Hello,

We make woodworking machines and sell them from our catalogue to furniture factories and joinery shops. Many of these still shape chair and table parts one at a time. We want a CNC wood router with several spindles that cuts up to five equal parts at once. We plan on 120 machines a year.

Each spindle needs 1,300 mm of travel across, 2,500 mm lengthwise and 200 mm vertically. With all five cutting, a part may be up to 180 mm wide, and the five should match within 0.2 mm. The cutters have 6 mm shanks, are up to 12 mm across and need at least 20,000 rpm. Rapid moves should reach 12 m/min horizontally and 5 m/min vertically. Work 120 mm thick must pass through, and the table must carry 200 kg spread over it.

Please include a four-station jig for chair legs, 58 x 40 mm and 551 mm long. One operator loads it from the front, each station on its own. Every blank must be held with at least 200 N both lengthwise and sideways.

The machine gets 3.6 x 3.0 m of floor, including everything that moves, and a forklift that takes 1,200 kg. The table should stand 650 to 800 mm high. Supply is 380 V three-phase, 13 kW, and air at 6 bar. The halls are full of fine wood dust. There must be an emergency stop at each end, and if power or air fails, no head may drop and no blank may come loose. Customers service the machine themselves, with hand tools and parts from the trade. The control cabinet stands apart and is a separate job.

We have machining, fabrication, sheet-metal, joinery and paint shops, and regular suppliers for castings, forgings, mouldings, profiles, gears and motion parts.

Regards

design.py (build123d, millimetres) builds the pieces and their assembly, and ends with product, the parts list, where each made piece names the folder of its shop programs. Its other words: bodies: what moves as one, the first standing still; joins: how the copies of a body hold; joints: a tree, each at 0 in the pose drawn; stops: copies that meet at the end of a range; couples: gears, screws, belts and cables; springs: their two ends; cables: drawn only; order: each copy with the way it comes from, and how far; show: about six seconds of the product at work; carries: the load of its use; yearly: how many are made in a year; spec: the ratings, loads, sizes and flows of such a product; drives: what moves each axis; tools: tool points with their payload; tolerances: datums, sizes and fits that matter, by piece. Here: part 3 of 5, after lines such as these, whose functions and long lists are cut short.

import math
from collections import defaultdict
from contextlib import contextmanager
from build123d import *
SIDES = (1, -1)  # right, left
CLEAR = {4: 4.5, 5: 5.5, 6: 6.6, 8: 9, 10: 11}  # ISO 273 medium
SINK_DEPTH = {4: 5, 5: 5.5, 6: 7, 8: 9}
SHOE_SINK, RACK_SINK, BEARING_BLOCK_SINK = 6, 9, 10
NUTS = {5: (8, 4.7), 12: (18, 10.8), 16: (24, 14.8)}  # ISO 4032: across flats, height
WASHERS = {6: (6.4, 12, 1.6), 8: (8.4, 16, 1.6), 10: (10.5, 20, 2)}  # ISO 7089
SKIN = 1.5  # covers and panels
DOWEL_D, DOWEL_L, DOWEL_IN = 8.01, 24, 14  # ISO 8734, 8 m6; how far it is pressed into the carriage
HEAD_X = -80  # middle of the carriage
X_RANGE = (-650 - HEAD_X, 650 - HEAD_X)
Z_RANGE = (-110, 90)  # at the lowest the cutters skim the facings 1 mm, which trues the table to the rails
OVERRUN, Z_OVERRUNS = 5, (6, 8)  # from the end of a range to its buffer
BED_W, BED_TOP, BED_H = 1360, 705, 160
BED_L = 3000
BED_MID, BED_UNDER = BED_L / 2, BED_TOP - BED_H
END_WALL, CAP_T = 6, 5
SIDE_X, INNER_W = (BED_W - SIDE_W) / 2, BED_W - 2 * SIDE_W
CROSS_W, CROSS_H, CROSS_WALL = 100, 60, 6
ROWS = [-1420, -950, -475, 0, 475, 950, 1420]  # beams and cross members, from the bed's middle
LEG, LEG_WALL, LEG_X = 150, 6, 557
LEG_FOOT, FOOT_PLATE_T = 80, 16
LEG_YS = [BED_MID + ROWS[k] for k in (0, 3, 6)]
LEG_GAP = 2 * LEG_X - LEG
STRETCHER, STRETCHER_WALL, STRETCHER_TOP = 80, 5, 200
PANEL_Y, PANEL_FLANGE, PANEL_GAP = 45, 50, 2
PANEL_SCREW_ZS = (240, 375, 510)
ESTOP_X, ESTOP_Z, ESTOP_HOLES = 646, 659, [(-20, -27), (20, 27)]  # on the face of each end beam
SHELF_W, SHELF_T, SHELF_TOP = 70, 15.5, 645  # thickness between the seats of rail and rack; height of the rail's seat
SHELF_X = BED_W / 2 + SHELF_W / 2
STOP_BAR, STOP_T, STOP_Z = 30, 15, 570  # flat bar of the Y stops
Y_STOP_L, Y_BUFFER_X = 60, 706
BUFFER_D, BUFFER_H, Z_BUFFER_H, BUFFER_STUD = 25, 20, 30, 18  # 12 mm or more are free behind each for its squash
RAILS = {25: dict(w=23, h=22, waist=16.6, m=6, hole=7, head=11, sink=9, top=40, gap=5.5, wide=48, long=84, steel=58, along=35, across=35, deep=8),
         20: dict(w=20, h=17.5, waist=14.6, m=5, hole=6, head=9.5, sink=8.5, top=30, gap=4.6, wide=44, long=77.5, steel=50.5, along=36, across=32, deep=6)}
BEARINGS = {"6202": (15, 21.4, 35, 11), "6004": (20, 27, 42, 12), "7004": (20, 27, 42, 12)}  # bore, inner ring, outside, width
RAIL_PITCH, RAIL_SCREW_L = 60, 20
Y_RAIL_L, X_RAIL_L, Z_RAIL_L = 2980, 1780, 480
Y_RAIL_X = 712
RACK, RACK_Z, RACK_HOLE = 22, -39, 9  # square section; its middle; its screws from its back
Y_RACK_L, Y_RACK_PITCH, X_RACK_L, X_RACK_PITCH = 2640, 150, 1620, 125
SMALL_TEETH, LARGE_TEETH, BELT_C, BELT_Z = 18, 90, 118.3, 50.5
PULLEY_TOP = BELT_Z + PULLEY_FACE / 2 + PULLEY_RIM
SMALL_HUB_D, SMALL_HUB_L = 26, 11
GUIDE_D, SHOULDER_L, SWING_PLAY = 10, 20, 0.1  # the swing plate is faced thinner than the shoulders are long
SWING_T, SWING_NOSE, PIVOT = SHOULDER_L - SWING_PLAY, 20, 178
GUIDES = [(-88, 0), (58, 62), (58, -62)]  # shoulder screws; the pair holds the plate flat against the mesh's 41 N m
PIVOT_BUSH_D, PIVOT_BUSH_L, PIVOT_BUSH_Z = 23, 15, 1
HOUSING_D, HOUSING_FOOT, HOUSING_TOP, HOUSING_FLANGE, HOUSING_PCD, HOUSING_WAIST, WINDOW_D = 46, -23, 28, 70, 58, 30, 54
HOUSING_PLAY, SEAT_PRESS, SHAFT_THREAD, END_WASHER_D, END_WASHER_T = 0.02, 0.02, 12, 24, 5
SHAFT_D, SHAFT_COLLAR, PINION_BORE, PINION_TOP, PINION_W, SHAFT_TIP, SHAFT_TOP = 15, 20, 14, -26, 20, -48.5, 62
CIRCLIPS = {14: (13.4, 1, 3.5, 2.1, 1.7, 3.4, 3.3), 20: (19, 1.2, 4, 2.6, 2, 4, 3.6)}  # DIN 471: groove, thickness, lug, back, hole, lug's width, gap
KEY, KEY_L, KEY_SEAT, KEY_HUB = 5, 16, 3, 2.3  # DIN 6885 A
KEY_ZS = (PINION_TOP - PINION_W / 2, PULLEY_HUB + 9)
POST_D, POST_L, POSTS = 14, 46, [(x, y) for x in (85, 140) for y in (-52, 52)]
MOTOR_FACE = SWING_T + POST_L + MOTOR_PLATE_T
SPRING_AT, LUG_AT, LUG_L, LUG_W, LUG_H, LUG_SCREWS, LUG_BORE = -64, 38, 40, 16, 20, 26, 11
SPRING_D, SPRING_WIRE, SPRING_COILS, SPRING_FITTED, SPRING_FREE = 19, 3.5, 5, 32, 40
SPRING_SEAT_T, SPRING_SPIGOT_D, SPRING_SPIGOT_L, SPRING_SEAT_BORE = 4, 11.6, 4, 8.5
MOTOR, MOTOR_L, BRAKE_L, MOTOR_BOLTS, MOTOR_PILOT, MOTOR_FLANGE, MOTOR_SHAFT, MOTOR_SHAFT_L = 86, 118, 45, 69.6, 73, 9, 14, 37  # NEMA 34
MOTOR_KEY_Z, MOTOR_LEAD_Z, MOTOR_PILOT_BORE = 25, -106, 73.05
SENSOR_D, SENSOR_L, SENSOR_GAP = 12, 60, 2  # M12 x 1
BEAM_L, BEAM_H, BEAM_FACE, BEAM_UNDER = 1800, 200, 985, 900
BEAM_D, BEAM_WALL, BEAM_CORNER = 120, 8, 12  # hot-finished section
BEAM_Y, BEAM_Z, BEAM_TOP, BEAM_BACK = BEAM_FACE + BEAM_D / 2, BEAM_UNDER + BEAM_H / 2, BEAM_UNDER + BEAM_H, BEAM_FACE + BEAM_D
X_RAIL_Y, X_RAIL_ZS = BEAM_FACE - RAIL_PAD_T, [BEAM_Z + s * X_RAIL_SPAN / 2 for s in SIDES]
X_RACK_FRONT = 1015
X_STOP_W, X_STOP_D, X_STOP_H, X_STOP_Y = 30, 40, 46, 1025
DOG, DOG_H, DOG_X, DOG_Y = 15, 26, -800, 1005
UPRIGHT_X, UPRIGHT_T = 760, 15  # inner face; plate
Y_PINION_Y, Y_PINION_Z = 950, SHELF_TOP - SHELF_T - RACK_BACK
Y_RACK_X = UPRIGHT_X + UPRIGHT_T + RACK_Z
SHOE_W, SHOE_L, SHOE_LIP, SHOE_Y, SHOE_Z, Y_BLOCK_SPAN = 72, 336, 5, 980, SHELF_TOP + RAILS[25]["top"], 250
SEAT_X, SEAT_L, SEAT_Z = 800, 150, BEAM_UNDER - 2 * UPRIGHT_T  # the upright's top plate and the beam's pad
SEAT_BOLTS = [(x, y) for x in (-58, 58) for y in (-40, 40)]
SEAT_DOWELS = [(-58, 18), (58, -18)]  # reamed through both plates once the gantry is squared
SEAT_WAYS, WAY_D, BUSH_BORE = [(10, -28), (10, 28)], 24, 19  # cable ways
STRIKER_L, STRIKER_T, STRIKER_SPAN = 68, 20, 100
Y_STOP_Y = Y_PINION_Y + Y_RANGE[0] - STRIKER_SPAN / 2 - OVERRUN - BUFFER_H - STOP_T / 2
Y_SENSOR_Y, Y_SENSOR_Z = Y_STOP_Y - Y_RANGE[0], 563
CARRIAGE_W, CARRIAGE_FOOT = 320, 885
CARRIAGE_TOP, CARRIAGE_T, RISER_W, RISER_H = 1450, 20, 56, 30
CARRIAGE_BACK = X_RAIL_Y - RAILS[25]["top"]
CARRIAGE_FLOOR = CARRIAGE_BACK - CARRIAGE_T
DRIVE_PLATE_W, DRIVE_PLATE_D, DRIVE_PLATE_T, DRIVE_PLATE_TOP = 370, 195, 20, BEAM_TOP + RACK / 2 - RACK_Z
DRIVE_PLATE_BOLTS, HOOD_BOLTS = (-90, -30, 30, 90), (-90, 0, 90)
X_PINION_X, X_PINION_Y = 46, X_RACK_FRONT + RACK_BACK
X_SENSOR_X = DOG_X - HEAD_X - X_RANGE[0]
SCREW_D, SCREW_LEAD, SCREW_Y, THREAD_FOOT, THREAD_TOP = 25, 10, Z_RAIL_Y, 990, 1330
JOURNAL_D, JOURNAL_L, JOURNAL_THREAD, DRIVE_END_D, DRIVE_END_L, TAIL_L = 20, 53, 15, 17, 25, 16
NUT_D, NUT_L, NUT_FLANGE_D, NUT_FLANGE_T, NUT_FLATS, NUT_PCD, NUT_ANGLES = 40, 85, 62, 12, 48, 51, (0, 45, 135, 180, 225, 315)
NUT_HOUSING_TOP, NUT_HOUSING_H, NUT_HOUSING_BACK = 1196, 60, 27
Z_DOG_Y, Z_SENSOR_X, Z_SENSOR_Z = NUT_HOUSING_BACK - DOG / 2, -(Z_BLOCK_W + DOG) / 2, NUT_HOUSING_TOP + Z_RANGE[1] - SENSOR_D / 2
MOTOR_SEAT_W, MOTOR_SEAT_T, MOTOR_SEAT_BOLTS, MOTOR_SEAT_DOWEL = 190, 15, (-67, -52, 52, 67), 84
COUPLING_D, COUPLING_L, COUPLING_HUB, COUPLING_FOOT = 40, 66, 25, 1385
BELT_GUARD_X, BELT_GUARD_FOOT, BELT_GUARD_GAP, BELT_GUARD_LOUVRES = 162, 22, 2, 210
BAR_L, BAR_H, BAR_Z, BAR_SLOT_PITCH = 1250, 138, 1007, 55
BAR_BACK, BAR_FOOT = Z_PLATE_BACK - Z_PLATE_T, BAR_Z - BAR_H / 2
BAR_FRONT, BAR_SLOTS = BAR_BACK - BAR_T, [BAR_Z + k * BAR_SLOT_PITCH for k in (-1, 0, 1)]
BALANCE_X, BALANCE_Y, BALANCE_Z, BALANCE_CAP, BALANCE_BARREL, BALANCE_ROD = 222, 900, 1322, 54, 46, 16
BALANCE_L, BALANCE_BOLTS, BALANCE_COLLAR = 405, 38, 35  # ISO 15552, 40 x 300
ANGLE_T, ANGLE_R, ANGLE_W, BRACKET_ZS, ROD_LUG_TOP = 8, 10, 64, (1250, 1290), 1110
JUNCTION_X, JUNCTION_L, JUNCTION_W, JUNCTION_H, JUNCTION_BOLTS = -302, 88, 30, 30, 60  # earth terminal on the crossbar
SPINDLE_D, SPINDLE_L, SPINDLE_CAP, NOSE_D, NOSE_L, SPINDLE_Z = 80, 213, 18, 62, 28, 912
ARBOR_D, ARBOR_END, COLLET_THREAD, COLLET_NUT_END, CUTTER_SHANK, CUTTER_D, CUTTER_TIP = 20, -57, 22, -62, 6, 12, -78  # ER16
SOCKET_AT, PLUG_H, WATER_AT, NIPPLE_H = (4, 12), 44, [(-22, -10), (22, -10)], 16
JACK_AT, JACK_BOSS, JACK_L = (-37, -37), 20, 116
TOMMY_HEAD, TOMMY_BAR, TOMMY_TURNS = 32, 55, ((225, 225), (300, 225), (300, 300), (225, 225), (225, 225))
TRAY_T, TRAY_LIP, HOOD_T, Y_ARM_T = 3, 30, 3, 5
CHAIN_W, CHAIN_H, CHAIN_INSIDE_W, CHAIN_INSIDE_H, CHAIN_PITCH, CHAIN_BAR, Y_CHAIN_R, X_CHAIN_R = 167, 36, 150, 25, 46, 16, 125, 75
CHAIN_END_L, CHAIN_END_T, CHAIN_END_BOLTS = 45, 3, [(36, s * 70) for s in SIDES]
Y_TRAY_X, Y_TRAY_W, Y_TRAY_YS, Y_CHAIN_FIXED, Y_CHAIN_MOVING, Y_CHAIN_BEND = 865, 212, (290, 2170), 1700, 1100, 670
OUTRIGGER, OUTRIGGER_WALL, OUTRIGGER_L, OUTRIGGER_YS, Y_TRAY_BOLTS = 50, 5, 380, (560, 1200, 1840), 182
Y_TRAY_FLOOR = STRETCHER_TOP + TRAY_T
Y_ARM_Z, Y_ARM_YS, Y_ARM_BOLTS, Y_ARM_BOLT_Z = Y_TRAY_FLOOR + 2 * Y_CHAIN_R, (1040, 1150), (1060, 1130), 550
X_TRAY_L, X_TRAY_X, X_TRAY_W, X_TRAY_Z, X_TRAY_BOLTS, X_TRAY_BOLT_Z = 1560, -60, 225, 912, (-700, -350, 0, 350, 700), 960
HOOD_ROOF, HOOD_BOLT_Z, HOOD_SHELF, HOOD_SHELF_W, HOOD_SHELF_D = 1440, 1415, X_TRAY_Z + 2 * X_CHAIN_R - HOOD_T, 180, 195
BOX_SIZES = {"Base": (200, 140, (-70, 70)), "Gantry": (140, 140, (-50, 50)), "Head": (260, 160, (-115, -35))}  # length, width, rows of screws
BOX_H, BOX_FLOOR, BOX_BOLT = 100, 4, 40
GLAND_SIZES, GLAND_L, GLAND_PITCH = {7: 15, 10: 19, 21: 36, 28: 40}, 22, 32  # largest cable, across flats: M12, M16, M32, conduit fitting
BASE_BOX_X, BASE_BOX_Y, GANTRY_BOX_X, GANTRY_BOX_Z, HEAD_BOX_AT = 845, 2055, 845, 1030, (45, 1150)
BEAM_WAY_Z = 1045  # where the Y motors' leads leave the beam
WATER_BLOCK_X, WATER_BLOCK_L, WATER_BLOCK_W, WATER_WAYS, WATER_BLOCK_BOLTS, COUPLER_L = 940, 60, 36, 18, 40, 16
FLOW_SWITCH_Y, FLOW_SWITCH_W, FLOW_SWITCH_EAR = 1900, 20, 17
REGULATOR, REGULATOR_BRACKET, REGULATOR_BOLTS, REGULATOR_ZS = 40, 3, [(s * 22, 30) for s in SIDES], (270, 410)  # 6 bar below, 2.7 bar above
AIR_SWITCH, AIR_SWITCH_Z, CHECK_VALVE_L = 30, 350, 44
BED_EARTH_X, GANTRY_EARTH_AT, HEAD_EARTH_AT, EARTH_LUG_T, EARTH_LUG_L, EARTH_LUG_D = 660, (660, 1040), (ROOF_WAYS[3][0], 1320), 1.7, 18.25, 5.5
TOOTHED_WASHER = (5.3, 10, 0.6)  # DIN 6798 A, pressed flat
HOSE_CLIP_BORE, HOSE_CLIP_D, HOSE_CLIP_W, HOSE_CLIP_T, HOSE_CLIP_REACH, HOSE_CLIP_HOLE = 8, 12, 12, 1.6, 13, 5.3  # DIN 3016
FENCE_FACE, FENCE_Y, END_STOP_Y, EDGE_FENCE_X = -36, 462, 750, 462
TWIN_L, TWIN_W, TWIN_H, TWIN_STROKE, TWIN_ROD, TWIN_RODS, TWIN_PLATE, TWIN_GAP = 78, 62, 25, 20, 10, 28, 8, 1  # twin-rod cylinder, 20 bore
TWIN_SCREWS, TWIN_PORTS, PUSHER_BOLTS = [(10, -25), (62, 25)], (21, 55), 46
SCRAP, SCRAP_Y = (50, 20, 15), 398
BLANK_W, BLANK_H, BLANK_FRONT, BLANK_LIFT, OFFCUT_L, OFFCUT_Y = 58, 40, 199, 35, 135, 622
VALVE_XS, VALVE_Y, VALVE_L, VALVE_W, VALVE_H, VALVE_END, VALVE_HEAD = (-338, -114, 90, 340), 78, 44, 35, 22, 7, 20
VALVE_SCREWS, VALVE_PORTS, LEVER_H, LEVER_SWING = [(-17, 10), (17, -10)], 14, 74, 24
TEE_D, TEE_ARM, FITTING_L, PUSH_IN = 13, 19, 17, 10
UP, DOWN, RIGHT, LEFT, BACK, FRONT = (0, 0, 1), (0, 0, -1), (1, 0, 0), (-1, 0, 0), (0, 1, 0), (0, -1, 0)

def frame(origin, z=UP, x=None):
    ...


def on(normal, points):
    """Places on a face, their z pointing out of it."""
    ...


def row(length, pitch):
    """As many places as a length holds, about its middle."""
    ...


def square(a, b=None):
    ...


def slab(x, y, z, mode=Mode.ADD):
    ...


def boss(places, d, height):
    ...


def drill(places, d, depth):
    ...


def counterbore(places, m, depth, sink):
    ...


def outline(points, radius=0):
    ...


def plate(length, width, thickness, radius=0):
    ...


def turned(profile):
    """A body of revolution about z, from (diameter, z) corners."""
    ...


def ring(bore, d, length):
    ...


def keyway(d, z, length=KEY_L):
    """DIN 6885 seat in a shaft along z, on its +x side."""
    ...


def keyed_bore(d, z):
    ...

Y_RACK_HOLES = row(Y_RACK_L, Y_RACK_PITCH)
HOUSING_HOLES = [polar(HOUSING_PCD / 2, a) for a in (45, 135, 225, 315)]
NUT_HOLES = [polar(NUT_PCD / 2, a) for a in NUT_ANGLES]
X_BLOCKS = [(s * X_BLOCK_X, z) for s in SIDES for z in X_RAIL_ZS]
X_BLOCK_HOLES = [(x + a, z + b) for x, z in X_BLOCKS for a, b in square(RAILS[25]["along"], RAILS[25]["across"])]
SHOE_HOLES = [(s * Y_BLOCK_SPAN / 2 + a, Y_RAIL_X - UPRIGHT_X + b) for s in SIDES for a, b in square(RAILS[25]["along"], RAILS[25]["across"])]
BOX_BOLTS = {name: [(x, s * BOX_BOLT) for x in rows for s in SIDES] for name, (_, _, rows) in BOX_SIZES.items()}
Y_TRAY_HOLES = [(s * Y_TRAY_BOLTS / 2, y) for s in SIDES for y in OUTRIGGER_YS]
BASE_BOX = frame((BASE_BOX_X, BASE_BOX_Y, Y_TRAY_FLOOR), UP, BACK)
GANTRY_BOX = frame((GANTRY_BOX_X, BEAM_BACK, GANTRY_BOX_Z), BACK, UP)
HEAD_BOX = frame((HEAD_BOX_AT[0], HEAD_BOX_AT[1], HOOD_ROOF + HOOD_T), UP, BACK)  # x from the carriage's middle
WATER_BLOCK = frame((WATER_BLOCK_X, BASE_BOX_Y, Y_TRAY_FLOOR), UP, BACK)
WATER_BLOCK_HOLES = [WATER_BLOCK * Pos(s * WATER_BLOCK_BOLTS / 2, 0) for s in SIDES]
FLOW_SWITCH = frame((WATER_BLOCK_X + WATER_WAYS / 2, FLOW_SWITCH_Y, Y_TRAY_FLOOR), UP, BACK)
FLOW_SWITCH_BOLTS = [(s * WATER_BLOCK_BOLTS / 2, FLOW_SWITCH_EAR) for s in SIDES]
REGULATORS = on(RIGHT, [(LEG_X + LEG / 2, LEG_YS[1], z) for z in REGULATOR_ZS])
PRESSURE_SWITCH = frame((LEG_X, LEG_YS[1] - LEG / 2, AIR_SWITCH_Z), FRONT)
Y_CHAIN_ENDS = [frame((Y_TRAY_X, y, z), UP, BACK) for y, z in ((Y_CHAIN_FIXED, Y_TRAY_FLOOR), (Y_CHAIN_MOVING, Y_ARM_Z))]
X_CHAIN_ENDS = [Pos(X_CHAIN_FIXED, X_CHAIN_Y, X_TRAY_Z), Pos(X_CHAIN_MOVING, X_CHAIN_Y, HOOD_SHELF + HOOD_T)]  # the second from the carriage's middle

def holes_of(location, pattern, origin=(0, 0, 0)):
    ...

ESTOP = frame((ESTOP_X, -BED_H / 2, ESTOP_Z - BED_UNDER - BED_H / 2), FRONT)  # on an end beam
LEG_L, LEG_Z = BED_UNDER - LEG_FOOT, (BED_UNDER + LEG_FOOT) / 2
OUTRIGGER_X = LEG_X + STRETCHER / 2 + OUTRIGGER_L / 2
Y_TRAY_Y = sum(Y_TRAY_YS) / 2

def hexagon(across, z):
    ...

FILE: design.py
def make_stepper_shaft():
    with BuildPart() as shaft:
        add(turned([(0, -39.8), (MOTOR_SHAFT, -39.8), (MOTOR_SHAFT, MOTOR_SHAFT_L - 0.8), (MOTOR_SHAFT - 1.6, MOTOR_SHAFT_L), (0, MOTOR_SHAFT_L)]))
        keyway(MOTOR_SHAFT, MOTOR_KEY_Z)
    return shaft.part


Z_MOTOR_Z = CARRIAGE_TOP + MOTOR_SEAT_T
SCREW_KEY_Z = THREAD_TOP + JOURNAL_L + DRIVE_END_L / 2
COUPLING_SCREWS = [(DRIVE_END_D, SCREW_KEY_Z), (MOTOR_SHAFT, Z_MOTOR_Z - MOTOR_KEY_Z)]


def make_ball_screw():
    foot, width = THREAD_FOOT - THREAD_TOP, BEARINGS["6004"][3]
    with BuildPart() as screw:
        add(turned([(0, foot - TAIL_L), (JOURNAL_D, foot - TAIL_L), (JOURNAL_D, foot - width - 1.3), (19, foot - width - 1.3), (19, foot - width), (JOURNAL_D, foot - width), (JOURNAL_D, foot),
                    (SCREW_D, foot), (SCREW_D, 0), (JOURNAL_D, 0), (JOURNAL_D, JOURNAL_L), (DRIVE_END_D, JOURNAL_L), (DRIVE_END_D, JOURNAL_L + DRIVE_END_L), (0, JOURNAL_L + DRIVE_END_L)]))
        keyway(DRIVE_END_D, SCREW_KEY_Z - THREAD_TOP)
    return screw.part


def make_ball_nut():  # its flange seats on z = 0
    with BuildPart() as nut:
        add(turned([(SCREW_D, NUT_FLANGE_T - NUT_L), (NUT_D, NUT_FLANGE_T - NUT_L), (NUT_D, 0), (NUT_FLANGE_D, 0), (NUT_FLANGE_D, NUT_FLANGE_T), (SCREW_D, NUT_FLANGE_T)]))
        slab((-NUT_FLANGE_D, NUT_FLANGE_D), (-NUT_FLATS / 2, NUT_FLATS / 2), (-NUT_L, NUT_L), Mode.INTERSECT)
        drill([Pos(x, y, NUT_FLANGE_T) for x, y in NUT_HOLES], CLEAR[6], NUT_FLANGE_T)
    return nut.part


def make_lock_nut():  # KM 4
    with BuildPart() as nut:
        add(ring(JOURNAL_D, 32, 6))
        with PolarLocations(16, 4):
            Box(4, 4, 12, mode=Mode.SUBTRACT)
    return nut.part


def make_coupling():
    low, high = COUPLING_HUB, COUPLING_L - COUPLING_HUB
    with BuildPart() as coupling:
        add(turned([(0, 0), (COUPLING_D, 0), (COUPLING_D, low), (COUPLING_D - 2, low), (COUPLING_D - 2, high), (COUPLING_D, high), (COUPLING_D, COUPLING_L), (0, COUPLING_L)]))
        keyed_bore(DRIVE_END_D, (0, low))
        keyed_bore(MOTOR_SHAFT, (high, COUPLING_L))
        drill(on(FRONT, [(0, -COUPLING_D / 2, z - COUPLING_FOOT) for _, z in COUPLING_SCREWS]), 6, COUPLING_D / 2)
    return coupling.part


BALANCE_PORTS = (12, BALANCE_L - 12)
ROD_REACH = BALANCE_Z - ROD_LUG_TOP


def make_balance_cylinder():  # stands on its front cap; the ports face +y
    half = BALANCE_CAP / 2
    with BuildPart() as body:
        for z in (0, BALANCE_L - 24):
            slab((-half, half), (-half, half), (z, z + 24))
        chamfer(body.edges().filter_by(Axis.Z), 3)
        boss([Pos()], BALANCE_BARREL, BALANCE_L)
        boss([Pos(0, 0, -21)], BALANCE_COLLAR, 21)
        drill([Pos(0, 0, BALANCE_L - 24)], 40, BALANCE_L - 48)
        drill([Pos(0, 0, 24)], BALANCE_ROD + 0.1, 45)
        drill(on(DOWN, [(x, y, 0) for x, y in square(BALANCE_BOLTS)]), 6, 16)
        boss(on(BACK, [(0, half, z) for z in BALANCE_PORTS]), 14, 16)  # push-in fitting below, silencer above
    return body.part


def make_balance_rod():  # its shoulder is z = 0
    piston = ROD_REACH + 24 - Z_RANGE[0] + 30
    return turned([(0, -24), (12, -24), (12, 0), (BALANCE_ROD, 0), (BALANCE_ROD, piston), (39.9, piston), (39.9, piston + 57), (0, piston + 57)])


def make_spindle_body():  # z = 0 is the lower end of the 80 mm jacket
    top, bore = SPINDLE_L - SPINDLE_CAP, ARBOR_D + 0.2
    return turned([(bore, -NOSE_L), (NOSE_D - 2, -NOSE_L), (NOSE_D, 1 - NOSE_L), (NOSE_D, -3), (NOSE_D + 8, -3), (NOSE_D + 8, 0), (SPINDLE_D - 2, 0), (SPINDLE_D, 1), (SPINDLE_D, top),
                   (0, top), (0, top - 15), (bore, top - 15)])


def make_spindle_cap():
    with BuildPart() as cap:
        add(turned([(0, SPINDLE_L - SPINDLE_CAP), (SPINDLE_D, SPINDLE_L - SPINDLE_CAP), (SPINDLE_D, SPINDLE_L - 1), (SPINDLE_D - 2, SPINDLE_L), (0, SPINDLE_L)]))
        boss([Pos(*SOCKET_AT, SPINDLE_L)], 20, 10)  # six-pin socket
        boss([Pos(*p, SPINDLE_L) for p in WATER_AT], 13, NIPPLE_H)  # hose nipples
    return cap.part


def make_spindle_plug():
    return turned([(20, 1), (24, 1), (24, 12), (19, 14), (19, 32), (14, 36), (14, PLUG_H), (0, PLUG_H), (0, 10), (20, 10)])


def make_spindle_shaft():
    top = SPINDLE_L - SPINDLE_CAP - 15.2
    return turned([(16, ARBOR_END), (COLLET_THREAD, ARBOR_END), (COLLET_THREAD, ARBOR_END + 13), (ARBOR_D, ARBOR_END + 13), (ARBOR_D, top), (0, top), (0, ARBOR_END + 30), (10.4, ARBOR_END + 30), (10.4, ARBOR_END + 20)])


def make_collet():
    with BuildPart() as collet:
        add(turned([(CUTTER_SHANK, COLLET_NUT_END), (12, COLLET_NUT_END), (16, ARBOR_END - 1.5), (16, ARBOR_END), (10.4, ARBOR_END + 20), (CUTTER_SHANK, ARBOR_END + 20)]))
        slab((0, 9), (-0.25, 0.25), (COLLET_NUT_END, 0), Mode.SUBTRACT)
    return collet.part


def make_collet_nut():
    top = ARBOR_END + 13
    with BuildPart() as nut:
        add(hexagon(25, (COLLET_NUT_END, top - 7)))
        boss([Pos(0, 0, top - 7)], 28, 7)
        add(turned([(0, COLLET_NUT_END), (12, COLLET_NUT_END), (16, ARBOR_END - 1.5), (COLLET_THREAD, ARBOR_END - 1.5), (COLLET_THREAD, top), (0, top)]), mode=Mode.SUBTRACT)
    return nut.part


def make_cutter():  # two-flute ball cutter
    centre = CUTTER_TIP + CUTTER_D / 2
    with BuildPart() as cutter:
        with Locations((0, 0, centre)):
            Sphere(CUTTER_D / 2)
        boss([Pos(0, 0, centre)], CUTTER_SHANK, 36)
        for s in SIDES:
            slab(sorted((s * 0.8, s * CUTTER_D)), sorted((0, s * CUTTER_D)), (CUTTER_TIP, centre + 4), Mode.SUBTRACT)
    return cutter.part


def make_tommy_screw():  # M8 x 45, its sliding bar pushed to one side
    with BuildPart() as screw:
        add(turned([(0, -45), (8, -45), (8, 0), (13, 0), (13, TOMMY_HEAD), (0, TOMMY_HEAD)]))
        boss(on(RIGHT, [(-TOMMY_BAR + 35, 0, TOMMY_HEAD - 5)]), 6, TOMMY_BAR)
    return screw.part


def make_jack_screw():  # its tip is z = 0
    return turned([(0, 0), (6, 0), (8, 1), (8, JACK_L), (14, JACK_L), (14, JACK_L + 16), (12, JACK_L + 17), (0, JACK_L + 17)])


def make_earth_terminal():  # sits on the crossbar's upper rear edge, with a foot down its back
    slot = BAR_SLOTS[2] - BAR_FOOT - BAR_H
    with BuildPart() as box:
        extrude(Plane.YZ * outline([(-JUNCTION_W, 0), (0, 0), (0, slot - 12), (ANGLE_T, slot - 12), (ANGLE_T, JUNCTION_H), (-JUNCTION_W, JUNCTION_H)]), JUNCTION_L / 2, both=True)
        drill(on(BACK, [(s * JUNCTION_BOLTS / 2, ANGLE_T, slot) for s in SIDES]), CLEAR[8], ANGLE_T)
    return box.part


def make_terminal_box(name):
    with BuildPart() as box:
        add(plate(*BOX_SIZES[name][:2], BOX_H, 6))
        counterbore([Pos(x, y, BOX_H) for x, y in BOX_BOLTS[name]], 5, BOX_H, BOX_H - BOX_FLOOR)
        for spot, across in GLANDS[name]:
            add(spot * hexagon(across, (0, GLAND_L)))
        if name == "Gantry":
            boss([frame((BEAM_WAY_Z - GANTRY_BOX_Z, 0, 0), DOWN)], WAY_D - 1, BEAM_WALL + 4)  # rubber bush into the beam
    return box.part


def make_chain_bend(radius):  # the links that stand in the bend, about its axis; both runs leave toward +x
    links, reach = round(math.pi * radius / CHAIN_PITCH), radius + CHAIN_H
    with BuildPart() as bend:
        add(Pos(0, 0, -CHAIN_W / 2) * ring(2 * radius - CHAIN_H, 2 * radius + CHAIN_H, CHAIN_W))
        slab((0, reach), (-reach, reach), (-CHAIN_W, CHAIN_W), Mode.SUBTRACT)
        add(Pos(0, 0, -CHAIN_INSIDE_W / 2) * ring(2 * radius - CHAIN_INSIDE_H, 2 * radius + CHAIN_INSIDE_H, CHAIN_INSIDE_W), mode=Mode.SUBTRACT)
        with PolarLocations(radius, links, 90 + 90 / links, 180):
            Box(2 * CHAIN_H, CHAIN_PITCH - CHAIN_BAR, CHAIN_INSIDE_W, mode=Mode.SUBTRACT)  # open between the cross bars
    return bend.part


def make_chain_end():  # the links leave toward -x; the cables are tied to its bar
    with BuildPart() as end:
        slab((0, CHAIN_END_L / 2), (-CHAIN_W / 2, CHAIN_W / 2), (0, CHAIN_H))
        slab((0, CHAIN_END_L), (-CHAIN_INSIDE_W / 2, CHAIN_INSIDE_W / 2), ((CHAIN_H - CHAIN_INSIDE_H) / 2, (CHAIN_H + CHAIN_INSIDE_H) / 2), Mode.SUBTRACT)
        slab((0, CHAIN_END_L), (-CHAIN_W / 2, CHAIN_W / 2), (0, CHAIN_END_T))
        drill([Pos(x, y, CHAIN_END_T) for x, y in CHAIN_END_BOLTS], CLEAR[5], CHAIN_END_T)
    return end.part


def make_cable_bush():  # its flange lies under the upright's top plate, its lip inside the beam
    grip = 2 * UPRIGHT_T + BEAM_WALL
    return turned([(BUSH_BORE, -2), (WAY_D + 6, -2), (WAY_D + 6, 0), (WAY_D, 0), (WAY_D, grip), (WAY_D + 2, grip), (WAY_D - 2, grip + 4), (BUSH_BORE, grip + 4)])


def make_earth_lug():  # the wire leaves along +x
    with BuildPart() as lug:
        boss([Pos()], 9.5, EARTH_LUG_T)
        slab((0, EARTH_LUG_L - 6), (-2.5, 2.5), (0, EARTH_LUG_T))
        boss(on(RIGHT, [(EARTH_LUG_L - 8, 0, EARTH_LUG_D / 2 + 0.1)]), EARTH_LUG_D, 8)
        drill([Pos(0, 0, EARTH_LUG_T)], 5.3, EARTH_LUG_T)
    return lug.part


def make_hose_clip():  # about its screw; the hose runs along y
    with BuildPart() as clip:
        with BuildSketch(Plane.XZ):
            with Locations((HOSE_CLIP_REACH, 0)):
                Rectangle(HOSE_CLIP_REACH + HOSE_CLIP_W / 2, HOSE_CLIP_T, align=(Align.MAX, Align.MIN))
            with Locations((HOSE_CLIP_REACH, HOSE_CLIP_D / 2)):
                Circle(HOSE_CLIP_D / 2)
                Circle(HOSE_CLIP_BORE / 2, mode=Mode.SUBTRACT)
        extrude(amount=HOSE_CLIP_W / 2, both=True)
        drill([Pos(0, 0, HOSE_CLIP_T)], HOSE_CLIP_HOLE, HOSE_CLIP_T)
    return clip.part


def make_water_block():  # two ways along x, with a hose coupling at each end
    height = CHAIN_H / 2 + 10
    with BuildPart() as block:
        add(plate(WATER_BLOCK_L, WATER_BLOCK_W, height))
        counterbore([Pos(s * WATER_BLOCK_BOLTS / 2, 0, height) for s in SIDES], 5, height, height - BOX_FLOOR)
        for s in SIDES:
            boss(on((s, 0, 0), [(s * WATER_BLOCK_L / 2, k * WATER_WAYS / 2, CHAIN_H / 2) for k in SIDES]), 14, COUPLER_L)
    return block.part


def make_flow_switch():  # the water passes along x, the lead leaves at the top
    half = WATER_BLOCK_L / 2
    with BuildPart() as switch:
        add(plate(WATER_BLOCK_L, FLOW_SWITCH_W, CHAIN_H))
        slab((-half, half), (0, FLOW_SWITCH_EAR + 7), (0, BOX_FLOOR))
        for s in SIDES:
            boss(on((s, 0, 0), [(s * half, 0, CHAIN_H / 2)]), 14, COUPLER_L)
        drill([Pos(x, y, BOX_FLOOR) for x, y in FLOW_SWITCH_BOLTS], CLEAR[5], BOX_FLOOR)
    return switch.part


REGULATOR_AXIS, REGULATOR_PORT = REGULATOR_BRACKET + REGULATOR / 2, REGULATOR / 2 + COUPLER_L


def make_regulator(bowl):  # on its wall bracket: y is up, the air passes along x
    half = REGULATOR / 2
    with BuildPart() as unit:
        slab((-half - 10, half + 10), (-half, half + 20), (0, REGULATOR_BRACKET))
        slab((-half, half), (-half, half), (REGULATOR_BRACKET, REGULATOR_BRACKET + REGULATOR))
        boss(on(BACK, [(0, half, REGULATOR_AXIS)]), 28, 35)  # knob
        boss([Pos(0, 0, REGULATOR_BRACKET + REGULATOR)], 36, 14)  # gauge
        for s in SIDES:
            boss(on((s, 0, 0), [(s * half, 0, REGULATOR_AXIS)]), 14, COUPLER_L)
        if bowl:
            boss(on(FRONT, [(0, -half, REGULATOR_AXIS)]), 36, 70)
        drill([Pos(x, y, REGULATOR_BRACKET) for x, y in REGULATOR_BOLTS], CLEAR[5], REGULATOR_BRACKET)
    return unit.part


AIR_SWITCH_PORT, AIR_SWITCH_LEAD = Pos(0, 0, REGULATOR_BRACKET + AIR_SWITCH), frame((0, AIR_SWITCH / 2, REGULATOR_BRACKET + AIR_SWITCH / 2), BACK)


def make_pressure_switch():  # on its wall bracket: y is up
    half = REGULATOR / 2
    with BuildPart() as switch:
        slab((-half - 10, half + 10), (-half, half + 20), (0, REGULATOR_BRACKET))
        add(plate(AIR_SWITCH, AIR_SWITCH, REGULATOR_BRACKET + AIR_SWITCH, 2))
        boss([AIR_SWITCH_PORT, AIR_SWITCH_LEAD], 14, COUPLER_L)
        drill([Pos(x, y, REGULATOR_BRACKET) for x, y in REGULATOR_BOLTS], CLEAR[5], REGULATOR_BRACKET)
    return switch.part


def make_check_valve():  # the air passes toward +z
    half = CHECK_VALVE_L / 2
    return turned([(0, PUSH_IN - half), (6, PUSH_IN - half), (6, -half), (TEE_D, -half), (TEE_D, half), (6, half), (6, half - PUSH_IN), (0, half - PUSH_IN)])

ESTOP_GLAND = frame((0, -34, 25), FRONT)


def make_stop_station():
    with BuildPart() as box:
        add(plate(68, 68, 53, 5))
        counterbore([Pos(x, y, 53) for x, y in ESTOP_HOLES], 4, 53, 43)
        boss([Pos(0, 0, 53)], 29.5, 11)
        add(ESTOP_GLAND * hexagon(GLAND_SIZES[7], (0, GLAND_L)))
    return box.part


def make_stop_button():
    return turned([(0, 64), (22, 64), (22, 73), (40, 76), (40, 86), (28, 92), (0, 92)])


def make_twin_cylinder():  # its rear face is x = 0, the ports face -y
    with BuildPart() as body:
        slab((0, TWIN_L), (-TWIN_W / 2, TWIN_W / 2), (-TWIN_H / 2, TWIN_H / 2))
        chamfer(body.edges().filter_by(Axis.X), 1.5)
        for s in SIDES:
            slab((0, TWIN_L), (-2, 2), sorted((s * TWIN_H / 2, s * (TWIN_H / 2 - 3))), Mode.SUBTRACT)  # sensor grooves
        drill(on(RIGHT, [(TWIN_L, s * TWIN_RODS / 2, 0) for s in SIDES]), TWIN_ROD + 0.1, TWIN_L - 8)
        drill(on(RIGHT, [(TWIN_L - 25, s * TWIN_RODS / 2, 0) for s in SIDES]), 20, TWIN_STROKE + 10)
        drill([Pos(x, y, TWIN_H / 2) for x, y in TWIN_SCREWS], 4, TWIN_H)
        drill(on(FRONT, [(x, -TWIN_W / 2, 0) for x in TWIN_PORTS]), 5, 5)
    return body.part


TWIN_FACE = TWIN_L + TWIN_GAP + TWIN_PLATE


def make_twin_rods():  # drawn in
    piston = TWIN_L - 35 - TWIN_STROKE
    with BuildPart() as rods:
        slab((TWIN_FACE - TWIN_PLATE, TWIN_FACE), (0.5 - TWIN_W / 2, TWIN_W / 2 - 0.5), (0.5 - TWIN_H / 2, TWIN_H / 2 - 0.5))
        boss(on(RIGHT, [(piston, s * TWIN_RODS / 2, 0) for s in SIDES]), TWIN_ROD, TWIN_FACE - piston)
        boss(on(RIGHT, [(piston, s * TWIN_RODS / 2, 0) for s in SIDES]), 19.9, 10)
        drill(on(RIGHT, [(TWIN_FACE, s * PUSHER_BOLTS / 2, 0) for s in SIDES]), 4, TWIN_PLATE)
    return rods.part


VALVE_INLET, VALVE_OUTLETS = (0, -VALVE_W / 2, VALVE_H / 2), [(s * 8, VALVE_W / 2, VALVE_H / 2) for s in (-1, 1)]
LEVER_AT = ((VALVE_L + VALVE_HEAD) / 2, 0, VALVE_H - 4)


def make_valve_body():
    with BuildPart() as body:
        add(plate(VALVE_L, VALVE_W, VALVE_H))
        chamfer(body.edges().filter_by(Axis.X), 1)
        drill([Pos(x, y, VALVE_H) for x, y in VALVE_SCREWS], 4, VALVE_H)
        drill(on(FRONT, [VALVE_INLET]) + on(BACK, VALVE_OUTLETS), 5, 5)
    return body.part


def make_valve_ends():
    with BuildPart() as ends:
        slab((-VALVE_L / 2 - VALVE_END, -VALVE_L / 2), (-VALVE_W / 2, VALVE_W / 2), (0, VALVE_H))
        slab((VALVE_L / 2, VALVE_L / 2 + VALVE_HEAD), (-VALVE_W / 2, VALVE_W / 2), (0, VALVE_H + 4))
        chamfer(ends.edges().filter_by(Axis.X), 2)
        slab((LEVER_AT[0] - 8, LEVER_AT[0] + 8), (-4.1, 4.1), (LEVER_AT[2] - 7, VALVE_H + 4), Mode.SUBTRACT)
        drill(on(FRONT, [(LEVER_AT[0], -10, LEVER_AT[2])]), 4.1, 20)
    return ends.part


def make_valve_silencers():
    with BuildPart() as silencers:
        for s in SIDES:
            add(frame((s * VALVE_PORTS, *VALVE_INLET[1:]), FRONT) * turned([(0, 0), (12, 0), (12, 4), (8, 9), (0, 9)]))
    return silencers.part


def make_valve_lever():  # about its pivot
    top = LEVER_H - LEVER_AT[2]
    with BuildPart() as lever:
        add(turned([(0, -4), (8, -4), (8, 12), (17, 13), (17, 21), (9, 24), (9, 27), (11, 29), (14, top - 4), (10, top), (0, top)]))
        boss(on(BACK, [(0, -9.9, 0)]), 4, 19.8)
    return lever.part


def make_air_fitting():
    with BuildPart() as fitting:
        add(turned([(2.5, -4), (5, -4), (5, 0), (10, 0), (10, FITTING_L - 4), (8, FITTING_L - 4), (8, FITTING_L - 2), (12, FITTING_L - 2), (12, FITTING_L), (6, FITTING_L), (6, 4), (2.5, 4)]))
        add(hexagon(11, (0, 4)))
        drill([Pos(0, 0, 4)], 2.5, 4)
    return fitting.part


def make_throttle_fitting():
    with BuildPart() as fitting:
        add(make_air_fitting())
        boss(on(BACK, [(0, 4, FITTING_L / 2)]), 5, 6)  # needle
    return fitting.part


def make_tee():  # the run lies along x, the branch toward -y
    with BuildPart() as tee:
        for way in (RIGHT, LEFT, FRONT):
            add(frame((0, 0, 0), way) * turned([(0, 0), (9, 0), (9, 6), (TEE_D - 1, 7), (TEE_D - 1, TEE_ARM - 4), (9, TEE_ARM - 4), (9, TEE_ARM - 2), (TEE_D, TEE_ARM - 2), (TEE_D, TEE_ARM), (0, TEE_ARM)]))
        drill([frame(Vector(way) * TEE_ARM, way) for way in (RIGHT, LEFT, FRONT)], 6, PUSH_IN)
    return tee.part


def make_blank():
    return plate(BLANK_W, END_STOP_Y - BLANK_FRONT, BLANK_H)


def make_short_blank():
    return plate(BLANK_W, OFFCUT_L, BLANK_H)


def make_offcut():
    return plate(*SCRAP)


# ======== Layout, in the order of assembly
PLACES, BODIES, JOINS, STEPS = defaultdict(list), defaultdict(list), [], [[]]
PANEL_SCREW = "Panel screw, thread lock"


def place(name, places, body):
    """Set copies of a piece on a body; gives their names."""
    copies = [f"{name}-{len(PLACES[name]) + k + 1}" for k in range(len(places))]
    PLACES[name] += places
    BODIES[body] += copies
    return copies


def axis_of(location, way=UP):
    return [round(v, 4) for v in (location * Pos(way)).position - location.position]


def step(copies, way, travel):
    STEPS[-1].append({"put": copies, "from": list(way), "travel": travel})


def put(name, places, body, way=None, travel=100):
    """Set copies and fit them; without a way, each comes down its own z."""
    copies, batches = place(name, places, body), defaultdict(list)
    for copy, location in zip(copies, places):
        batches[tuple(way or axis_of(location))].append(copy)
    for batch_way, batch in batches.items():
        step(batch, batch_way, travel)
    return copies


def bolt(m, length, places, body, locked=False):
    return put(f"Screw M{m}x{length}" + ", thread lock" * locked, places, body, travel=length + 60)


def dowels(places, body, into):
    join("press", put("Dowel pin", places, body, travel=DOWEL_L + 10), *into)


def circlip(shaft, location, body):
    STEPS[-1].append({"put": place(f"Circlip {shaft}", [location * Pos(0, 0, -CIRCLIPS[shaft][1])], body), "in_place": "opened"})


def join(how, copies, *others):
    JOINS.extend([copy, other, how] for copy in copies for other in others)


@contextmanager
def bench(name, way, travel):
    """What is fitted inside this block is built aside, and then goes in as one."""
    STEPS.append([])
    yield
    steps = STEPS.pop()
    STEPS[-1] += [{"group": name, "steps": steps}, {"put": [f"@{name}"], "from": list(way), "travel": travel}]


def bearing(kind, location, fixed, turning, way, travel):
    outer = place(f"Bearing {kind} outer ring", [location], fixed)
    step(outer + place(f"Bearing {kind} inner ring", [location], turning), way, travel)
    return outer


def home_switch(tip, seat_at, body, side=UP):
    """An M12 switch in a tapped hole, locked by a nut on the face that lies so far behind its tip."""
    put("Home switch", [tip], body)
    put("Switch nut", [tip * frame((0, 0, seat_at), side)], body, travel=SENSOR_L)


def earth(location, body):
    """A ring lug under a screw and toothed washer of its own; gives the end of its barrel."""
    put("Earth lug", [location], body, travel=30)
    put("Toothed washer", [location * Pos(0, 0, EARTH_LUG_T)], body, travel=30)
    put("Screw M5x12", [location * Pos(0, 0, EARTH_LUG_T + TOOTHED_WASHER[2])], body, travel=40)
    return (location * Pos(EARTH_LUG_L, 0, EARTH_LUG_D / 2)).position


def chain_end(location, sheet, body, way=UP):
    put("Chain end", [location], body, way)
    put(f"Screw M5x{16 if sheet == Y_ARM_T else 12}, thread lock", [location * frame((x, y, -sheet), DOWN) for x, y in CHAIN_END_BOLTS], body, travel=40)
    put("Nut M5", [location * Pos(x, y, CHAIN_END_T) for x, y in CHAIN_END_BOLTS], body, travel=30)


def rail_screws(rail, size, length, body):
    r = RAILS[size]
    put(f"Rail screw M{r['m']}x{RAIL_SCREW_L}", [rail * Pos(x, 0, r["h"] - r["sink"]) for x in row(length, RAIL_PITCH)], body)


# ---- Bed. Frames are MIG-welded, then vibration-aged, machined and painted; the corners of sheet covers are TIG-welded
BED_Z, STRETCHER_Z = BED_TOP - BED_H / 2, STRETCHER_TOP - STRETCHER / 2
with bench("bed", UP, 200):
    END_BEAMS = put("End beam", [frame((0, y, BED_Z), UP, (s, 0, 0)) for s, y in zip(SIDES, LEG_YS[::2])], "bed")
    SIDE_BEAMS = put("Side beam", [frame((s * SIDE_X, BED_MID, BED_Z), UP, (0, -s, 0)) for s in SIDES], "bed", travel=200)
    MIDDLE_BEAM = put("Middle beam", [Pos(0, BED_MID, BED_Z)], "bed", travel=200)
    join("weld", SIDE_BEAMS, *END_BEAMS, *MIDDLE_BEAM, *put("Cross member", [Pos(0, BED_MID + ROWS[k], BED_TOP - CROSS_H / 2) for k in (1, 2, 4, 5)], "bed"))
    CAPS = {}
    for k, (beam, y) in enumerate(zip(END_BEAMS, LEG_YS[::2])):
        for s in SIDES:
            CAPS[s, k], = put("End beam cap", [frame((s * (BED_W / 2 - CAP_T), y, BED_Z), (s, 0, 0))], "bed")
            join("weld", [CAPS[s, k]], beam)
    LEGS = {}
    for s in SIDES:
        for k, (y, beam) in enumerate(zip(LEG_YS, (END_BEAMS[0], *MIDDLE_BEAM, END_BEAMS[1]))):
            LEGS[s, k], = put("Middle leg" if k == 1 else "Corner leg", [frame((s * LEG_X, y, LEG_Z), (-s, 0, 0), UP)], "bed", DOWN)
            join("weld", [LEGS[s, k]], beam, *put("Foot plate", [Pos(s * LEG_X, y, LEG_FOOT - FOOT_PLATE_T)], "bed", DOWN))
    for k, y in enumerate(LEG_YS):
        join("weld", put("Cross stretcher", [Pos(0, y, STRETCHER_Z)], "bed", DOWN, 200), LEGS[1, k], LEGS[-1, k])
    for s, side_beam in zip(SIDES, SIDE_BEAMS):
        for k in (0, 1):
            brace = put("Long stretcher", [frame((s * LEG_X, sum(LEG_YS[k:k + 2]) / 2, STRETCHER_Z), UP, BACK)], "bed", DOWN, 200)
            join("weld", brace, LEGS[s, k], LEGS[s, k + 1])
            if s == 1:
                join("weld", put("Outrigger", [Pos(OUTRIGGER_X, y, STRETCHER_TOP - OUTRIGGER / 2) for y in OUTRIGGER_YS if LEG_YS[k] < y < LEG_YS[k + 1]], "bed", RIGHT), *brace)
        shelf = frame((s * SHELF_X, BED_MID, SHELF_TOP - SHELF_T), UP, (0, -s, 0))
        join("weld", put("Rail shelf", [shelf], "bed", (s, 0, 0)), side_beam, CAPS[s, 0], CAPS[s, 1])
        join("weld", put("Y stop", [frame((s * BED_W / 2, y, STOP_Z), BACK, (s, 0, 0)) for y in (Y_STOP_Y, BED_L - Y_STOP_Y)], "bed", (s, 0, 0)), side_beam)
    FEET = [Pos(s * LEG_X, y, 0) for s in SIDES for y in LEG_YS]
    for k, foot in enumerate(FEET):
        with bench(f"foot {k + 1}", DOWN, 100):
            step(place("Foot base", [foot], "bed") + place("Foot stud", [foot], "bed"), UP, 50)
            put("Nut M16", [foot * Pos(0, 0, LEG_FOOT - FOOT_PLATE_T - NUTS[16][1])], "bed")

for y, way in ((PANEL_Y, FRONT), (BED_L - PANEL_Y, BACK)):
    put("End panel", [frame((0, y, STRETCHER_TOP + PANEL_GAP), UP, (-way[1], 0, 0))], "bed", way)
    for s in SIDES:  # reached from between the legs
        screws = place(PANEL_SCREW, on((-s, 0, 0), [(s * (LEG_GAP / 2 - SKIN), LEG_YS[1 + way[1]], z) for z in PANEL_SCREW_ZS]), "bed")
        STEPS[-1].append({"put": screws, "path": [[-s * 30, 0, 0], [0, -way[1] * 200, 0], [s * 400, 0, 0]]})
ESTOPS = [beam * ESTOP for beam in PLACES["End beam"]]  # at the operator's right hand at either end, clear of the gantry and the cutters
for station in ESTOPS:
    step(place("Stop station", [station], "bed") + place("Stop button", [station], "bed"), axis_of(station), 100)
    bolt(4, 16, [station * Pos(x, y, 10) for x, y in ESTOP_HOLES], "bed")
for name, unit in zip(("Filter regulator", "Balance regulator", "Pressure switch"), (*REGULATORS, PRESSURE_SWITCH)):
    put(name, [unit], "bed", travel=300)
    put(PANEL_SCREW, [unit * Pos(x, y, REGULATOR_BRACKET) for x, y in REGULATOR_BOLTS], "bed", travel=300)
put("Y chain tray", [Pos(Y_TRAY_X, Y_TRAY_Y, STRETCHER_TOP)], "bed")
put(PANEL_SCREW, [Pos(Y_TRAY_X + x, y, Y_TRAY_FLOOR) for x, y in Y_TRAY_HOLES], "bed")


def box(name, location, body, sheet=0, holes=None):
    """On thin sheet its screws take nuts."""
    holes = holes or holes_of(location, BOX_BOLTS[name.split()[0]])
    put(name, [location], body, travel=150)
    put("Screw M5x16, thread lock", [hole * Pos(0, 0, BOX_FLOOR) for hole in holes], body, travel=BOX_H + 20)
    if sheet:
        put("Nut M5", [hole * frame((0, 0, -sheet), DOWN) for hole in holes], body, travel=60)


box("Water block", WATER_BLOCK, "bed", TRAY_T, WATER_BLOCK_HOLES)
box("Flow switch", FLOW_SWITCH, "bed", TRAY_T, holes_of(FLOW_SWITCH, FLOW_SWITCH_BOLTS))
box("Base terminal box", BASE_BOX, "bed", TRAY_T)
chain_end(Y_CHAIN_ENDS[0], TRAY_T, "bed")
BED_EARTH = earth(frame((BED_EARTH_X, OUTRIGGER_YS[2], STRETCHER_TOP), UP, BACK), "bed")

# ---- Y rails and racks
Y_RAILS = [frame((s * Y_RAIL_X, BED_MID, SHELF_TOP), UP, BACK) for s in SIDES]
put("Y rack", [frame((s * Y_RACK_X, BED_MID, SHELF_TOP - SHELF_T), RIGHT, BACK) for s in SIDES], "bed", DOWN, 20)
put("Rack screw", [Pos(s * Y_RACK_X, BED_MID + y, SHELF_TOP) for s in SIDES for y in Y_RACK_HOLES], "bed")  # the guide blocks pass 2.2 mm over their button heads
put("Y rail", Y_RAILS, "bed")
for rail in Y_RAILS:
    rail_screws(rail, 25, Y_RAIL_L, "bed")
Y_BUFFERS = put("Buffer", [frame((s * Y_BUFFER_X, y + way[1] * STOP_T / 2, STOP_Z), way) for y, way in ((Y_STOP_Y, BACK), (BED_L - Y_STOP_Y, FRONT)) for s in SIDES], "bed")
# Each pair of guide blocks has its grease nipples turned outward
put("Y guide block", [rail * frame((SHOE_Y - BED_MID + k * Y_BLOCK_SPAN / 2, 0, 0), UP, (k, 0, 0)) for rail in Y_RAILS for k in SIDES], "gantry", FRONT, SHOE_Y + Y_BLOCK_SPAN)

# ---- Gantry
X_STOP_X = X_RANGE[1] + HEAD_X + DRIVE_PLATE_W / 2 + OVERRUN + BUFFER_H
STRIKERS, UPRIGHTS = [], []
for s, side in zip(SIDES, ("right", "left")):
    with bench(f"{side} upright", (s, 0, 0), 150):
        upright = put("Upright plate", [frame((s * (UPRIGHT_X + UPRIGHT_T / 2), Y_PINION_Y, Y_PINION_Z), RIGHT, BACK)], "gantry")
        shoe = frame((s * UPRIGHT_X, SHOE_Y, SHOE_Z), UP, (0, -s, 0))
        top = put("Upright top", [frame((s * SEAT_X, BEAM_Y, SEAT_Z), UP, (s, 0, 0))], "gantry")
        rib = put("Upright rib", [frame((s * (UPRIGHT_X + UPRIGHT_T), BEAM_Y, SEAT_Z), (0, -s, 0), (s, 0, 0))], "gantry", (s, 0, 0))
        STRIKERS += put("Striker", [frame((s * UPRIGHT_X, Y_PINION_Y + k * (STRIKER_SPAN - STRIKER_T) / 2, STOP_Z), (-s, 0, 0), UP) for k in (-1, 1)], "gantry")
        join("weld", upright, *top, *rib, *STRIKERS[-2:], *put("Upright shoe", [shoe], "gantry", (-s, 0, 0)))
        join("weld", rib, *top)
        UPRIGHTS += upright
        switch = frame((s * (BED_W / 2 + Y_STOP_L + SENSOR_GAP), Y_SENSOR_Y, Y_SENSOR_Z), (s, 0, 0))
        home_switch(switch, UPRIGHT_X - BED_W / 2 - Y_STOP_L - SENSOR_GAP, "gantry", DOWN)  # set from under the table, with the cover on
        if s == 1:
            put("Y chain arm", [Pos(UPRIGHT_X, sum(Y_ARM_YS) / 2, Y_ARM_Z)], "gantry", DOWN, 120)
            bolt(6, 16, on(LEFT, [(UPRIGHT_X - Y_ARM_T, y, Y_ARM_BOLT_Z) for y in Y_ARM_BOLTS]), "gantry", locked=True)
            chain_end(Y_CHAIN_ENDS[1], Y_ARM_T, "gantry", BACK)
    bolt(6, 16, [shoe * Pos(x, y, UPRIGHT_T - SHOE_SINK) for x, y in SHOE_HOLES], "gantry")
with bench("gantry beam", UP, 100):
    BEAM = put("Gantry beam", [Pos(0, BEAM_Y, BEAM_Z)], "gantry")
    join("weld", BEAM, *put("Gantry cap", [frame((s * (BEAM_L / 2 - CAP_T), BEAM_Y, BEAM_Z), (s, 0, 0)) for s in SIDES], "gantry"),
         *put("Rail pad", [frame((0, BEAM_FACE, z), FRONT, (s, 0, 0)) for s, z in zip(SIDES, X_RAIL_ZS)], "gantry"),
         *put("Beam foot", [frame((s * SEAT_X, BEAM_Y, SEAT_Z + UPRIGHT_T), UP, (s, 0, 0)) for s in SIDES], "gantry", DOWN),
         *put("X stop", [frame((s * (X_STOP_X + X_STOP_W / 2), X_STOP_Y, BEAM_TOP), UP, (s, 0, 0)) for s in SIDES], "gantry"),
         *put("Home dog", [Pos(DOG_X, DOG_Y, BEAM_TOP)], "gantry"))
SEAT_SCREWS = on(DOWN, [(s * SEAT_X + x, BEAM_Y + y, SEAT_Z) for s in SIDES for x, y in SEAT_BOLTS])
put("Washer M10", SEAT_SCREWS, "gantry")
bolt(10, 30, [p * Pos(0, 0, WASHERS[10][2]) for p in SEAT_SCREWS], "gantry")
for k, top in enumerate(PLACES["Upright top"], 1):
    dowels([top * frame((x, y, UPRIGHT_T + DOWEL_L / 2), DOWN) for x, y in SEAT_DOWELS], "gantry", [f"Upright top-{k}", f"Beam foot-{k}"])
put("Cable bush", [Pos(s * (SEAT_X + SEAT_WAYS[0][0]), BEAM_Y + SEAT_WAYS[0][1], SEAT_Z) for s in SIDES], "gantry", DOWN, 60)
put("X chain tray", [Pos(X_TRAY_X, BEAM_BACK, X_TRAY_Z)], "gantry", BACK)
put(PANEL_SCREW, on(BACK, [(X_TRAY_X + x, BEAM_BACK + TRAY_T, X_TRAY_BOLT_Z) for x in X_TRAY_BOLTS]), "gantry")
box("Gantry terminal box", GANTRY_BOX, "gantry")
chain_end(X_CHAIN_ENDS[0], TRAY_T, "gantry")
GANTRY_EARTH = earth(frame((GANTRY_EARTH_AT[0], BEAM_BACK, GANTRY_EARTH_AT[1]), BACK), "gantry")
X_RACK = frame((0, X_RACK_FRONT, BEAM_TOP + RACK / 2), UP, LEFT)
put("X rack", [X_RACK], "gantry")
bolt(6, 20, [X_RACK * Pos(x, -RACK_HOLE, RACK / 2 - RACK_SINK) for x in row(X_RACK_L, X_RACK_PITCH)], "gantry")
X_RAILS = on(FRONT, [(0, X_RAIL_Y, z) for z in X_RAIL_ZS])
put("X rail", X_RAILS, "gantry")
for rail in X_RAILS:
    rail_screws(rail, 25, X_RAIL_L, "gantry")


# ---- Rack reducers
def motor(location, turn, name, body, rotor):
    """A stepper and the key in its shaft; turn: where its leads point."""
    step(place(name, [location * Rot(0, 0, turn)], body) + place(f"{name} shaft", [location], rotor), axis_of(location), 50)
    put("Key", [location * Pos(MOTOR_SHAFT / 2 - KEY_SEAT, 0, MOTOR_KEY_Z)], rotor, axis_of(location, RIGHT), 20)


def motor_screws(location, body):
    bolt(6, 20, [location * frame((x, y, -MOTOR_FLANGE), DOWN) for x, y in square(MOTOR_BOLTS)], body)


SPRINGS = []


def reducer(name, at, hand, carrier, base):
    """hand: the side of its y on which the rack lies; base: the plate that carries it. Gives the place where the motor's lead leaves."""
    out, into, body, pinion, rotor = axis_of(at), axis_of(at, DOWN), f"{name} swing", f"{name} pinion", f"{name} rotor"
    width, shaft_end = BEARINGS["6202"][3], at * Pos(0, 0, PULLEY_TOP)
    join("press", put("Pivot pin", [at * Pos(PIVOT, 0)], carrier, travel=40), base)
    put("Spring lug", [at * Pos(SPRING_AT, hand * LUG_AT)], carrier)
    bolt(6, 35, [at * Pos(SPRING_AT + s * LUG_SCREWS / 2, hand * LUG_AT, LUG_H) for s in SIDES], carrier)
    with bench(f"{name} reducer", out, 100):
        join("press", put("Swing plate", [at], body), *put("Pivot bush", [at * Pos(PIVOT, 0, PIVOT_BUSH_Z)], body, travel=30))
        housing = put("Pinion housing", [at], body)
        bolt(5, 20, [at * Pos(x, y, HOUSING_TOP) for x, y in HOUSING_HOLES], body)
        join("press", bearing("6202", at * Pos(0, 0, HOUSING_FOOT), body, pinion, into, 30), *housing)
        put("Bearing spacer", [at * Pos(0, 0, HOUSING_FOOT + width)], pinion)
        join("press", bearing("6202", at * Pos(0, 0, HOUSING_TOP - width), body, pinion, out, 30), *housing)
        put("Pinion shaft", [at], pinion, into, 120)
        put("Shim washer", [at * Pos(0, 0, HOUSING_TOP)], pinion)
        put("Key", [at * Pos(d / 2 - KEY_SEAT, 0, z) for d, z in zip((PINION_BORE, SHAFT_D), KEY_ZS)], pinion, axis_of(at, RIGHT), 20)
        put("Pinion", [at], pinion, into, 40)
        circlip(PINION_BORE, at * Pos(0, 0, PINION_TOP - PINION_W), pinion)
        put("Large pulley", [at], pinion)
        put("Shaft end washer", [shaft_end], pinion)
        bolt(6, 16, [shaft_end * Pos(0, 0, END_WASHER_T)], pinion, locked=True)
        put("Motor post", [at * Pos(x, y, SWING_T) for x, y in POSTS], body)
        put("Motor plate", [at * Pos(BELT_C, 0, SWING_T + POST_L)], body)
        put("Washer M6", [at * Pos(x, y, MOTOR_FACE) for x, y in POSTS], body)
        bolt(6, 70, [at * Pos(x, y, MOTOR_FACE + WASHERS[6][2]) for x, y in POSTS], body)
        face = at * frame((BELT_C, 0, MOTOR_FACE), DOWN, RIGHT)
        with bench(f"{name} motor", out, 70):
            motor(face, 90 - 90 * hand, "Stepper", body, rotor)
            put("Small pulley", [at * Pos(BELT_C, 0)], rotor, into)
            put("Set screw M4, thread lock", [at * frame((BELT_C, SMALL_HUB_D / 2, PULLEY_TOP + SMALL_HUB_L / 2), BACK)], rotor, travel=20)
        motor_screws(face, body)
        STEPS[-1].append({"put": place("Belt", [at], body), "in_place": "wound"})  # with the motor slid 15 inward, it passes under the small pulley and over the large one's flange
    put("Shoulder screw, thread lock", [at * Pos(x, y, SHOULDER_L) for x, y in GUIDES], carrier)
    foot = at * frame((SPRING_AT, hand * (LUG_AT + LUG_W / 2), LUG_H / 2), (0, hand, 0))
    top = foot * Pos(0, 0, SPRING_FITTED)
    SPRINGS.append({"copy": put("Mesh spring", [foot], carrier, travel=40)[0], "from": [carrier, list(foot.position)], "to": [body, list(top.position)]})
    put("Spring seat", [top], body, travel=20)
    bolt(8, 80, [top * Pos(0, 0, SPRING_SEAT_T)], body, locked=True)  # sets the spring, which draws the pinion into the rack
    return face * Rot(0, 0, 90 - 90 * hand) * frame((0, -MOTOR / 2 - 8, MOTOR_LEAD_Z), FRONT)


Y_REDUCERS = [frame((s * (UPRIGHT_X + UPRIGHT_T), Y_PINION_Y, Y_PINION_Z), (s, 0, 0), BACK) for s in SIDES]
Y_GLANDS = [reducer(name, at, s, "gantry", upright) for name, at, s, upright in zip(("right y", "left y"), Y_REDUCERS, SIDES, UPRIGHTS)]

# ---- Carriage
HEAD = Pos(HEAD_X, 0, 0)


def head(normal, y, points):
    """Places on a face of the head that looks along y."""
    return on(normal, [(HEAD_X + x, y, z) for x, z in points])


put("X guide block", [HEAD * frame((x, X_RAIL_Y, z), FRONT, (x, 0, 0)) for x, z in X_BLOCKS], "carriage", LEFT, BEAM_L / 2 + 100)
CARRIAGE = put("Carriage", [HEAD * Pos(0, CARRIAGE_BACK, CARRIAGE_FOOT)], "carriage", FRONT)
bolt(6, 20, head(FRONT, CARRIAGE_FLOOR + SINK_DEPTH[6], X_BLOCK_HOLES), "carriage")
X_SWITCH, Z_SWITCH = HEAD * Pos(X_SENSOR_X, DOG_Y, BEAM_TOP + DOG_H + SENSOR_GAP), HEAD * frame((Z_SENSOR_X, SCREW_Y + NUT_HOUSING_BACK + SENSOR_GAP, Z_SENSOR_Z), BACK)
X_REDUCER = HEAD * frame((X_PINION_X, X_PINION_Y, DRIVE_PLATE_TOP), UP, LEFT)
home_switch(Z_SWITCH, CARRIAGE_BACK - Z_SWITCH.position.Y, "carriage")
with bench("x drive", BACK, 300):
    DRIVE_PLATE, = put("X drive plate", [HEAD * Pos(0, CARRIAGE_BACK, DRIVE_PLATE_TOP)], "carriage")
    X_BUFFERS = put("Buffer", [HEAD * frame((s * DRIVE_PLATE_W / 2, X_STOP_Y, DRIVE_PLATE_TOP - DRIVE_PLATE_T / 2), (s, 0, 0)) for s in SIDES], "carriage")
    home_switch(X_SWITCH, DRIVE_PLATE_TOP - X_SWITCH.position.Z, "carriage")
    X_GLAND = reducer("x", X_REDUCER, 1, "carriage", DRIVE_PLATE)
bolt(8, 30, head(FRONT, CARRIAGE_FLOOR + SINK_DEPTH[8], [(x, DRIVE_PLATE_TOP - DRIVE_PLATE_T / 2) for x in DRIVE_PLATE_BOLTS]), "carriage")
HEAD_EARTH = earth(HEAD * frame((HEAD_EARTH_AT[0], CARRIAGE_BACK, HEAD_EARTH_AT[1]), BACK, UP), "carriage")
put("X drive hood", [HEAD * Pos(0, CARRIAGE_BACK, DRIVE_PLATE_TOP)], "carriage", BACK, 250)
bolt(6, 16, head(BACK, CARRIAGE_BACK + DRIVE_PLATE_D + HOOD_T, [(x, DRIVE_PLATE_TOP - DRIVE_PLATE_T / 2) for x in HOOD_BOLTS])
     + head(BACK, CARRIAGE_BACK + HOOD_T, [(x, HOOD_BOLT_Z) for x in HOOD_BOLTS]), "carriage", locked=True)
box("Head terminal box", HEAD * HEAD_BOX, "carriage", HOOD_T)
chain_end(HEAD * X_CHAIN_ENDS[1], HOOD_T, "carriage")
put("Belt guard", [HEAD * frame((s * BELT_GUARD_X, CARRIAGE_BACK + DRIVE_PLATE_D / 2, DRIVE_PLATE_TOP), UP, (s, 0, 0)) for s in SIDES], "carriage")
